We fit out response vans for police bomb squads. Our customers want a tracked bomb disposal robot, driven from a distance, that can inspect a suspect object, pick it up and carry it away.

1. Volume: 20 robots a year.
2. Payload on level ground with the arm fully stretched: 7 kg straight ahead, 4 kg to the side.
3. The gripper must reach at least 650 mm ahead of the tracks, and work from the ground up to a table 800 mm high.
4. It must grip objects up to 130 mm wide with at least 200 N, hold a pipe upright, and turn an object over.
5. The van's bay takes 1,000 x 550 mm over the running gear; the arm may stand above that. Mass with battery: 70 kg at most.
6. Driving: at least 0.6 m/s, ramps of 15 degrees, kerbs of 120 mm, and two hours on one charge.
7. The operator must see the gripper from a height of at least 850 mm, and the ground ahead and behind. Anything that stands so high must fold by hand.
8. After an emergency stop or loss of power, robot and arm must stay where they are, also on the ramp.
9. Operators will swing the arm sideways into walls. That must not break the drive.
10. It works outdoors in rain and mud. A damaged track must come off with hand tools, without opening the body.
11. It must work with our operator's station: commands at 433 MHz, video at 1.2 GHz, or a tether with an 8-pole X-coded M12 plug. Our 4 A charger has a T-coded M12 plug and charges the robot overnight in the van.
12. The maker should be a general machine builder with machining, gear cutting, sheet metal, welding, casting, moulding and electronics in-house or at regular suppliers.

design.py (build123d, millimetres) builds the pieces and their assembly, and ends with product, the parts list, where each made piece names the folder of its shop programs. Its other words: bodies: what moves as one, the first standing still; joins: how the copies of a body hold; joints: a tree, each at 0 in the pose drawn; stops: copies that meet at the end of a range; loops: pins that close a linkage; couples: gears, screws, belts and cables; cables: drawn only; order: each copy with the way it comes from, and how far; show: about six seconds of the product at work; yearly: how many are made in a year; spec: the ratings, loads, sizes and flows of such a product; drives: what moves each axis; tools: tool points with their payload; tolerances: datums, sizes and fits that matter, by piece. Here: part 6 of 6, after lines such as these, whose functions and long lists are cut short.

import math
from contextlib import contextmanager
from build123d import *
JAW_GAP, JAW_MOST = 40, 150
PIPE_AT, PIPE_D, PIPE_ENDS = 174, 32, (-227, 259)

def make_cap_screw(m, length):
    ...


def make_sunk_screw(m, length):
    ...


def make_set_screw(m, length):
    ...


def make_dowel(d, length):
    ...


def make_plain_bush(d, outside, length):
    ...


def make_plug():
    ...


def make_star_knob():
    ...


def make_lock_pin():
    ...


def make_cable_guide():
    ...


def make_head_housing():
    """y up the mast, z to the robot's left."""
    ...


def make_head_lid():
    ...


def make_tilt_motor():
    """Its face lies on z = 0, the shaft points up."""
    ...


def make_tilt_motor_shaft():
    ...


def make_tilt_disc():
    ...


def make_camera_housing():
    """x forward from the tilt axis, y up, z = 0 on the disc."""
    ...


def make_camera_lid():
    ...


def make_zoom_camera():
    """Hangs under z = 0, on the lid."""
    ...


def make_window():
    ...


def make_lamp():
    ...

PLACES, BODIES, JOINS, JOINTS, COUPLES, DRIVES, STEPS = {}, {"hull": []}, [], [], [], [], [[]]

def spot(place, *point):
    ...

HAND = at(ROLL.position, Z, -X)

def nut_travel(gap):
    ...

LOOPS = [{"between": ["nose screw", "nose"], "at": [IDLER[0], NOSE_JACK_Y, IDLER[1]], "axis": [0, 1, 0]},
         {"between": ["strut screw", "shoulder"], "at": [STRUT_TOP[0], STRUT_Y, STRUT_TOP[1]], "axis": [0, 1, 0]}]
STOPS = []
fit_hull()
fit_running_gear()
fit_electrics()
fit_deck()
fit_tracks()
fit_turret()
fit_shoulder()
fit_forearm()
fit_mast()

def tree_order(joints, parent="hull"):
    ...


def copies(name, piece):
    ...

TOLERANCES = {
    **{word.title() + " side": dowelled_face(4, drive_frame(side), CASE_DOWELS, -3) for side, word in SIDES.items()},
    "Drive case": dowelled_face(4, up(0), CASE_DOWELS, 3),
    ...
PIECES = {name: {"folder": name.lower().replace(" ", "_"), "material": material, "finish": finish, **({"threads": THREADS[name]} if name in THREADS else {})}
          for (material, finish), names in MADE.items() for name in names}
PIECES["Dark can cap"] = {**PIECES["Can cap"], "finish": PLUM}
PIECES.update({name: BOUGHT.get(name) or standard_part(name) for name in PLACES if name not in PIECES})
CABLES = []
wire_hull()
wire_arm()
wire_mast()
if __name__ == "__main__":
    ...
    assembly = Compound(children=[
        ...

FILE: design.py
        *copies("Cap screw M2.5x4", make_cap_screw(2.5, 4)),  # Cap screw M2.5x4
        *copies("Cable guide", make_cable_guide()),  # Cable guide
        *copies("Head housing", make_head_housing()),  # Head housing
        *copies("Bush 24x26x8", make_plain_bush(24, 26, 8)),  # Bush 24x26x8
        *copies("Dowel 2x8", make_dowel(2, 8)),  # Dowel 2x8
        *copies("Tilt motor", make_tilt_motor()),  # Tilt motor
        *copies("Tilt motor shaft", make_tilt_motor_shaft()),  # Tilt motor shaft
        *copies("Head lid", make_head_lid()),  # Head lid
        *copies("Tilt disc", make_tilt_disc()),  # Tilt disc
        *copies("Set screw M4x8", make_set_screw(4, 8)),  # Set screw M4x8
        *copies("Camera housing", make_camera_housing()),  # Camera housing
        *copies("Sunk screw M4x12", make_sunk_screw(4, 12)),  # Sunk screw M4x12
        *copies("Window", make_window()),  # Window
        *copies("Lamp", make_lamp()),  # Lamp
        *copies("Camera lid", make_camera_lid()),  # Camera lid
        *copies("Zoom camera", make_zoom_camera()),  # Zoom camera
        *copies("Set screw M3x8", make_set_screw(3, 8)),  # Set screw M3x8
        *copies("Star knob", make_star_knob()),  # Star knob
        *copies("Lock pin", make_lock_pin()),  # Lock pin
        *copies("Plug", make_plug()),  # Plug
    ])

product = {
    "name": "Tracked bomb disposal robot",
    "yearly": 20,
    "pieces": PIECES,
    "bodies": BODIES,
    "joins": JOINS,
    "joints": tree_order(JOINTS),
    "loops": LOOPS,
    "couples": COUPLES,
    "stops": STOPS,
    "drives": DRIVES,
    "tolerances": TOLERANCES,
    # at full reach it carries 7 kg ahead with the nose down on the ground, and 4 kg with the nose up or to the side. The strut's load pin weighs the arm,
    # moving or at rest; from that and the joints' angles the controller stops any move of arm, turret or nose that would leave this chart
    "tools": [{"on": "Palm hub-1", "at": spot(HAND, PIPE_AT, 0, 0), "payload_kg": 7}],
    "cables": CABLES,
    "order": STEPS[0],
    "show": [
        {"move": {"left track": 360, "right track": 360, "tilt": -12}, "seconds": 1.2},
        {"move": {"shoulder": -20, "elbow": 20, "tilt": -25}, "seconds": 1.2},
        {"move": {"jaws": round(nut_travel(JAW_MOST - 10), 2)}, "seconds": 0.6},
        {"move": {"jaws": 0}, "seconds": 0.6},
        {"move": {"shoulder": 22, "elbow": 40, "wrist": -62, "tilt": 12}, "seconds": 1.4},
        {"move": {"turret": 50, "pan": 40, "roll": 180}, "seconds": 1.4},
        {"move": {"turret": 0, "pan": 0, "tilt": 0, "shoulder": 0, "elbow": 0, "wrist": 0, "left track": 0, "right track": 0}, "seconds": 1.6}],
    "spec": {"grams": 62000,
             "volts": 25.6, "run_hours": 2},
}
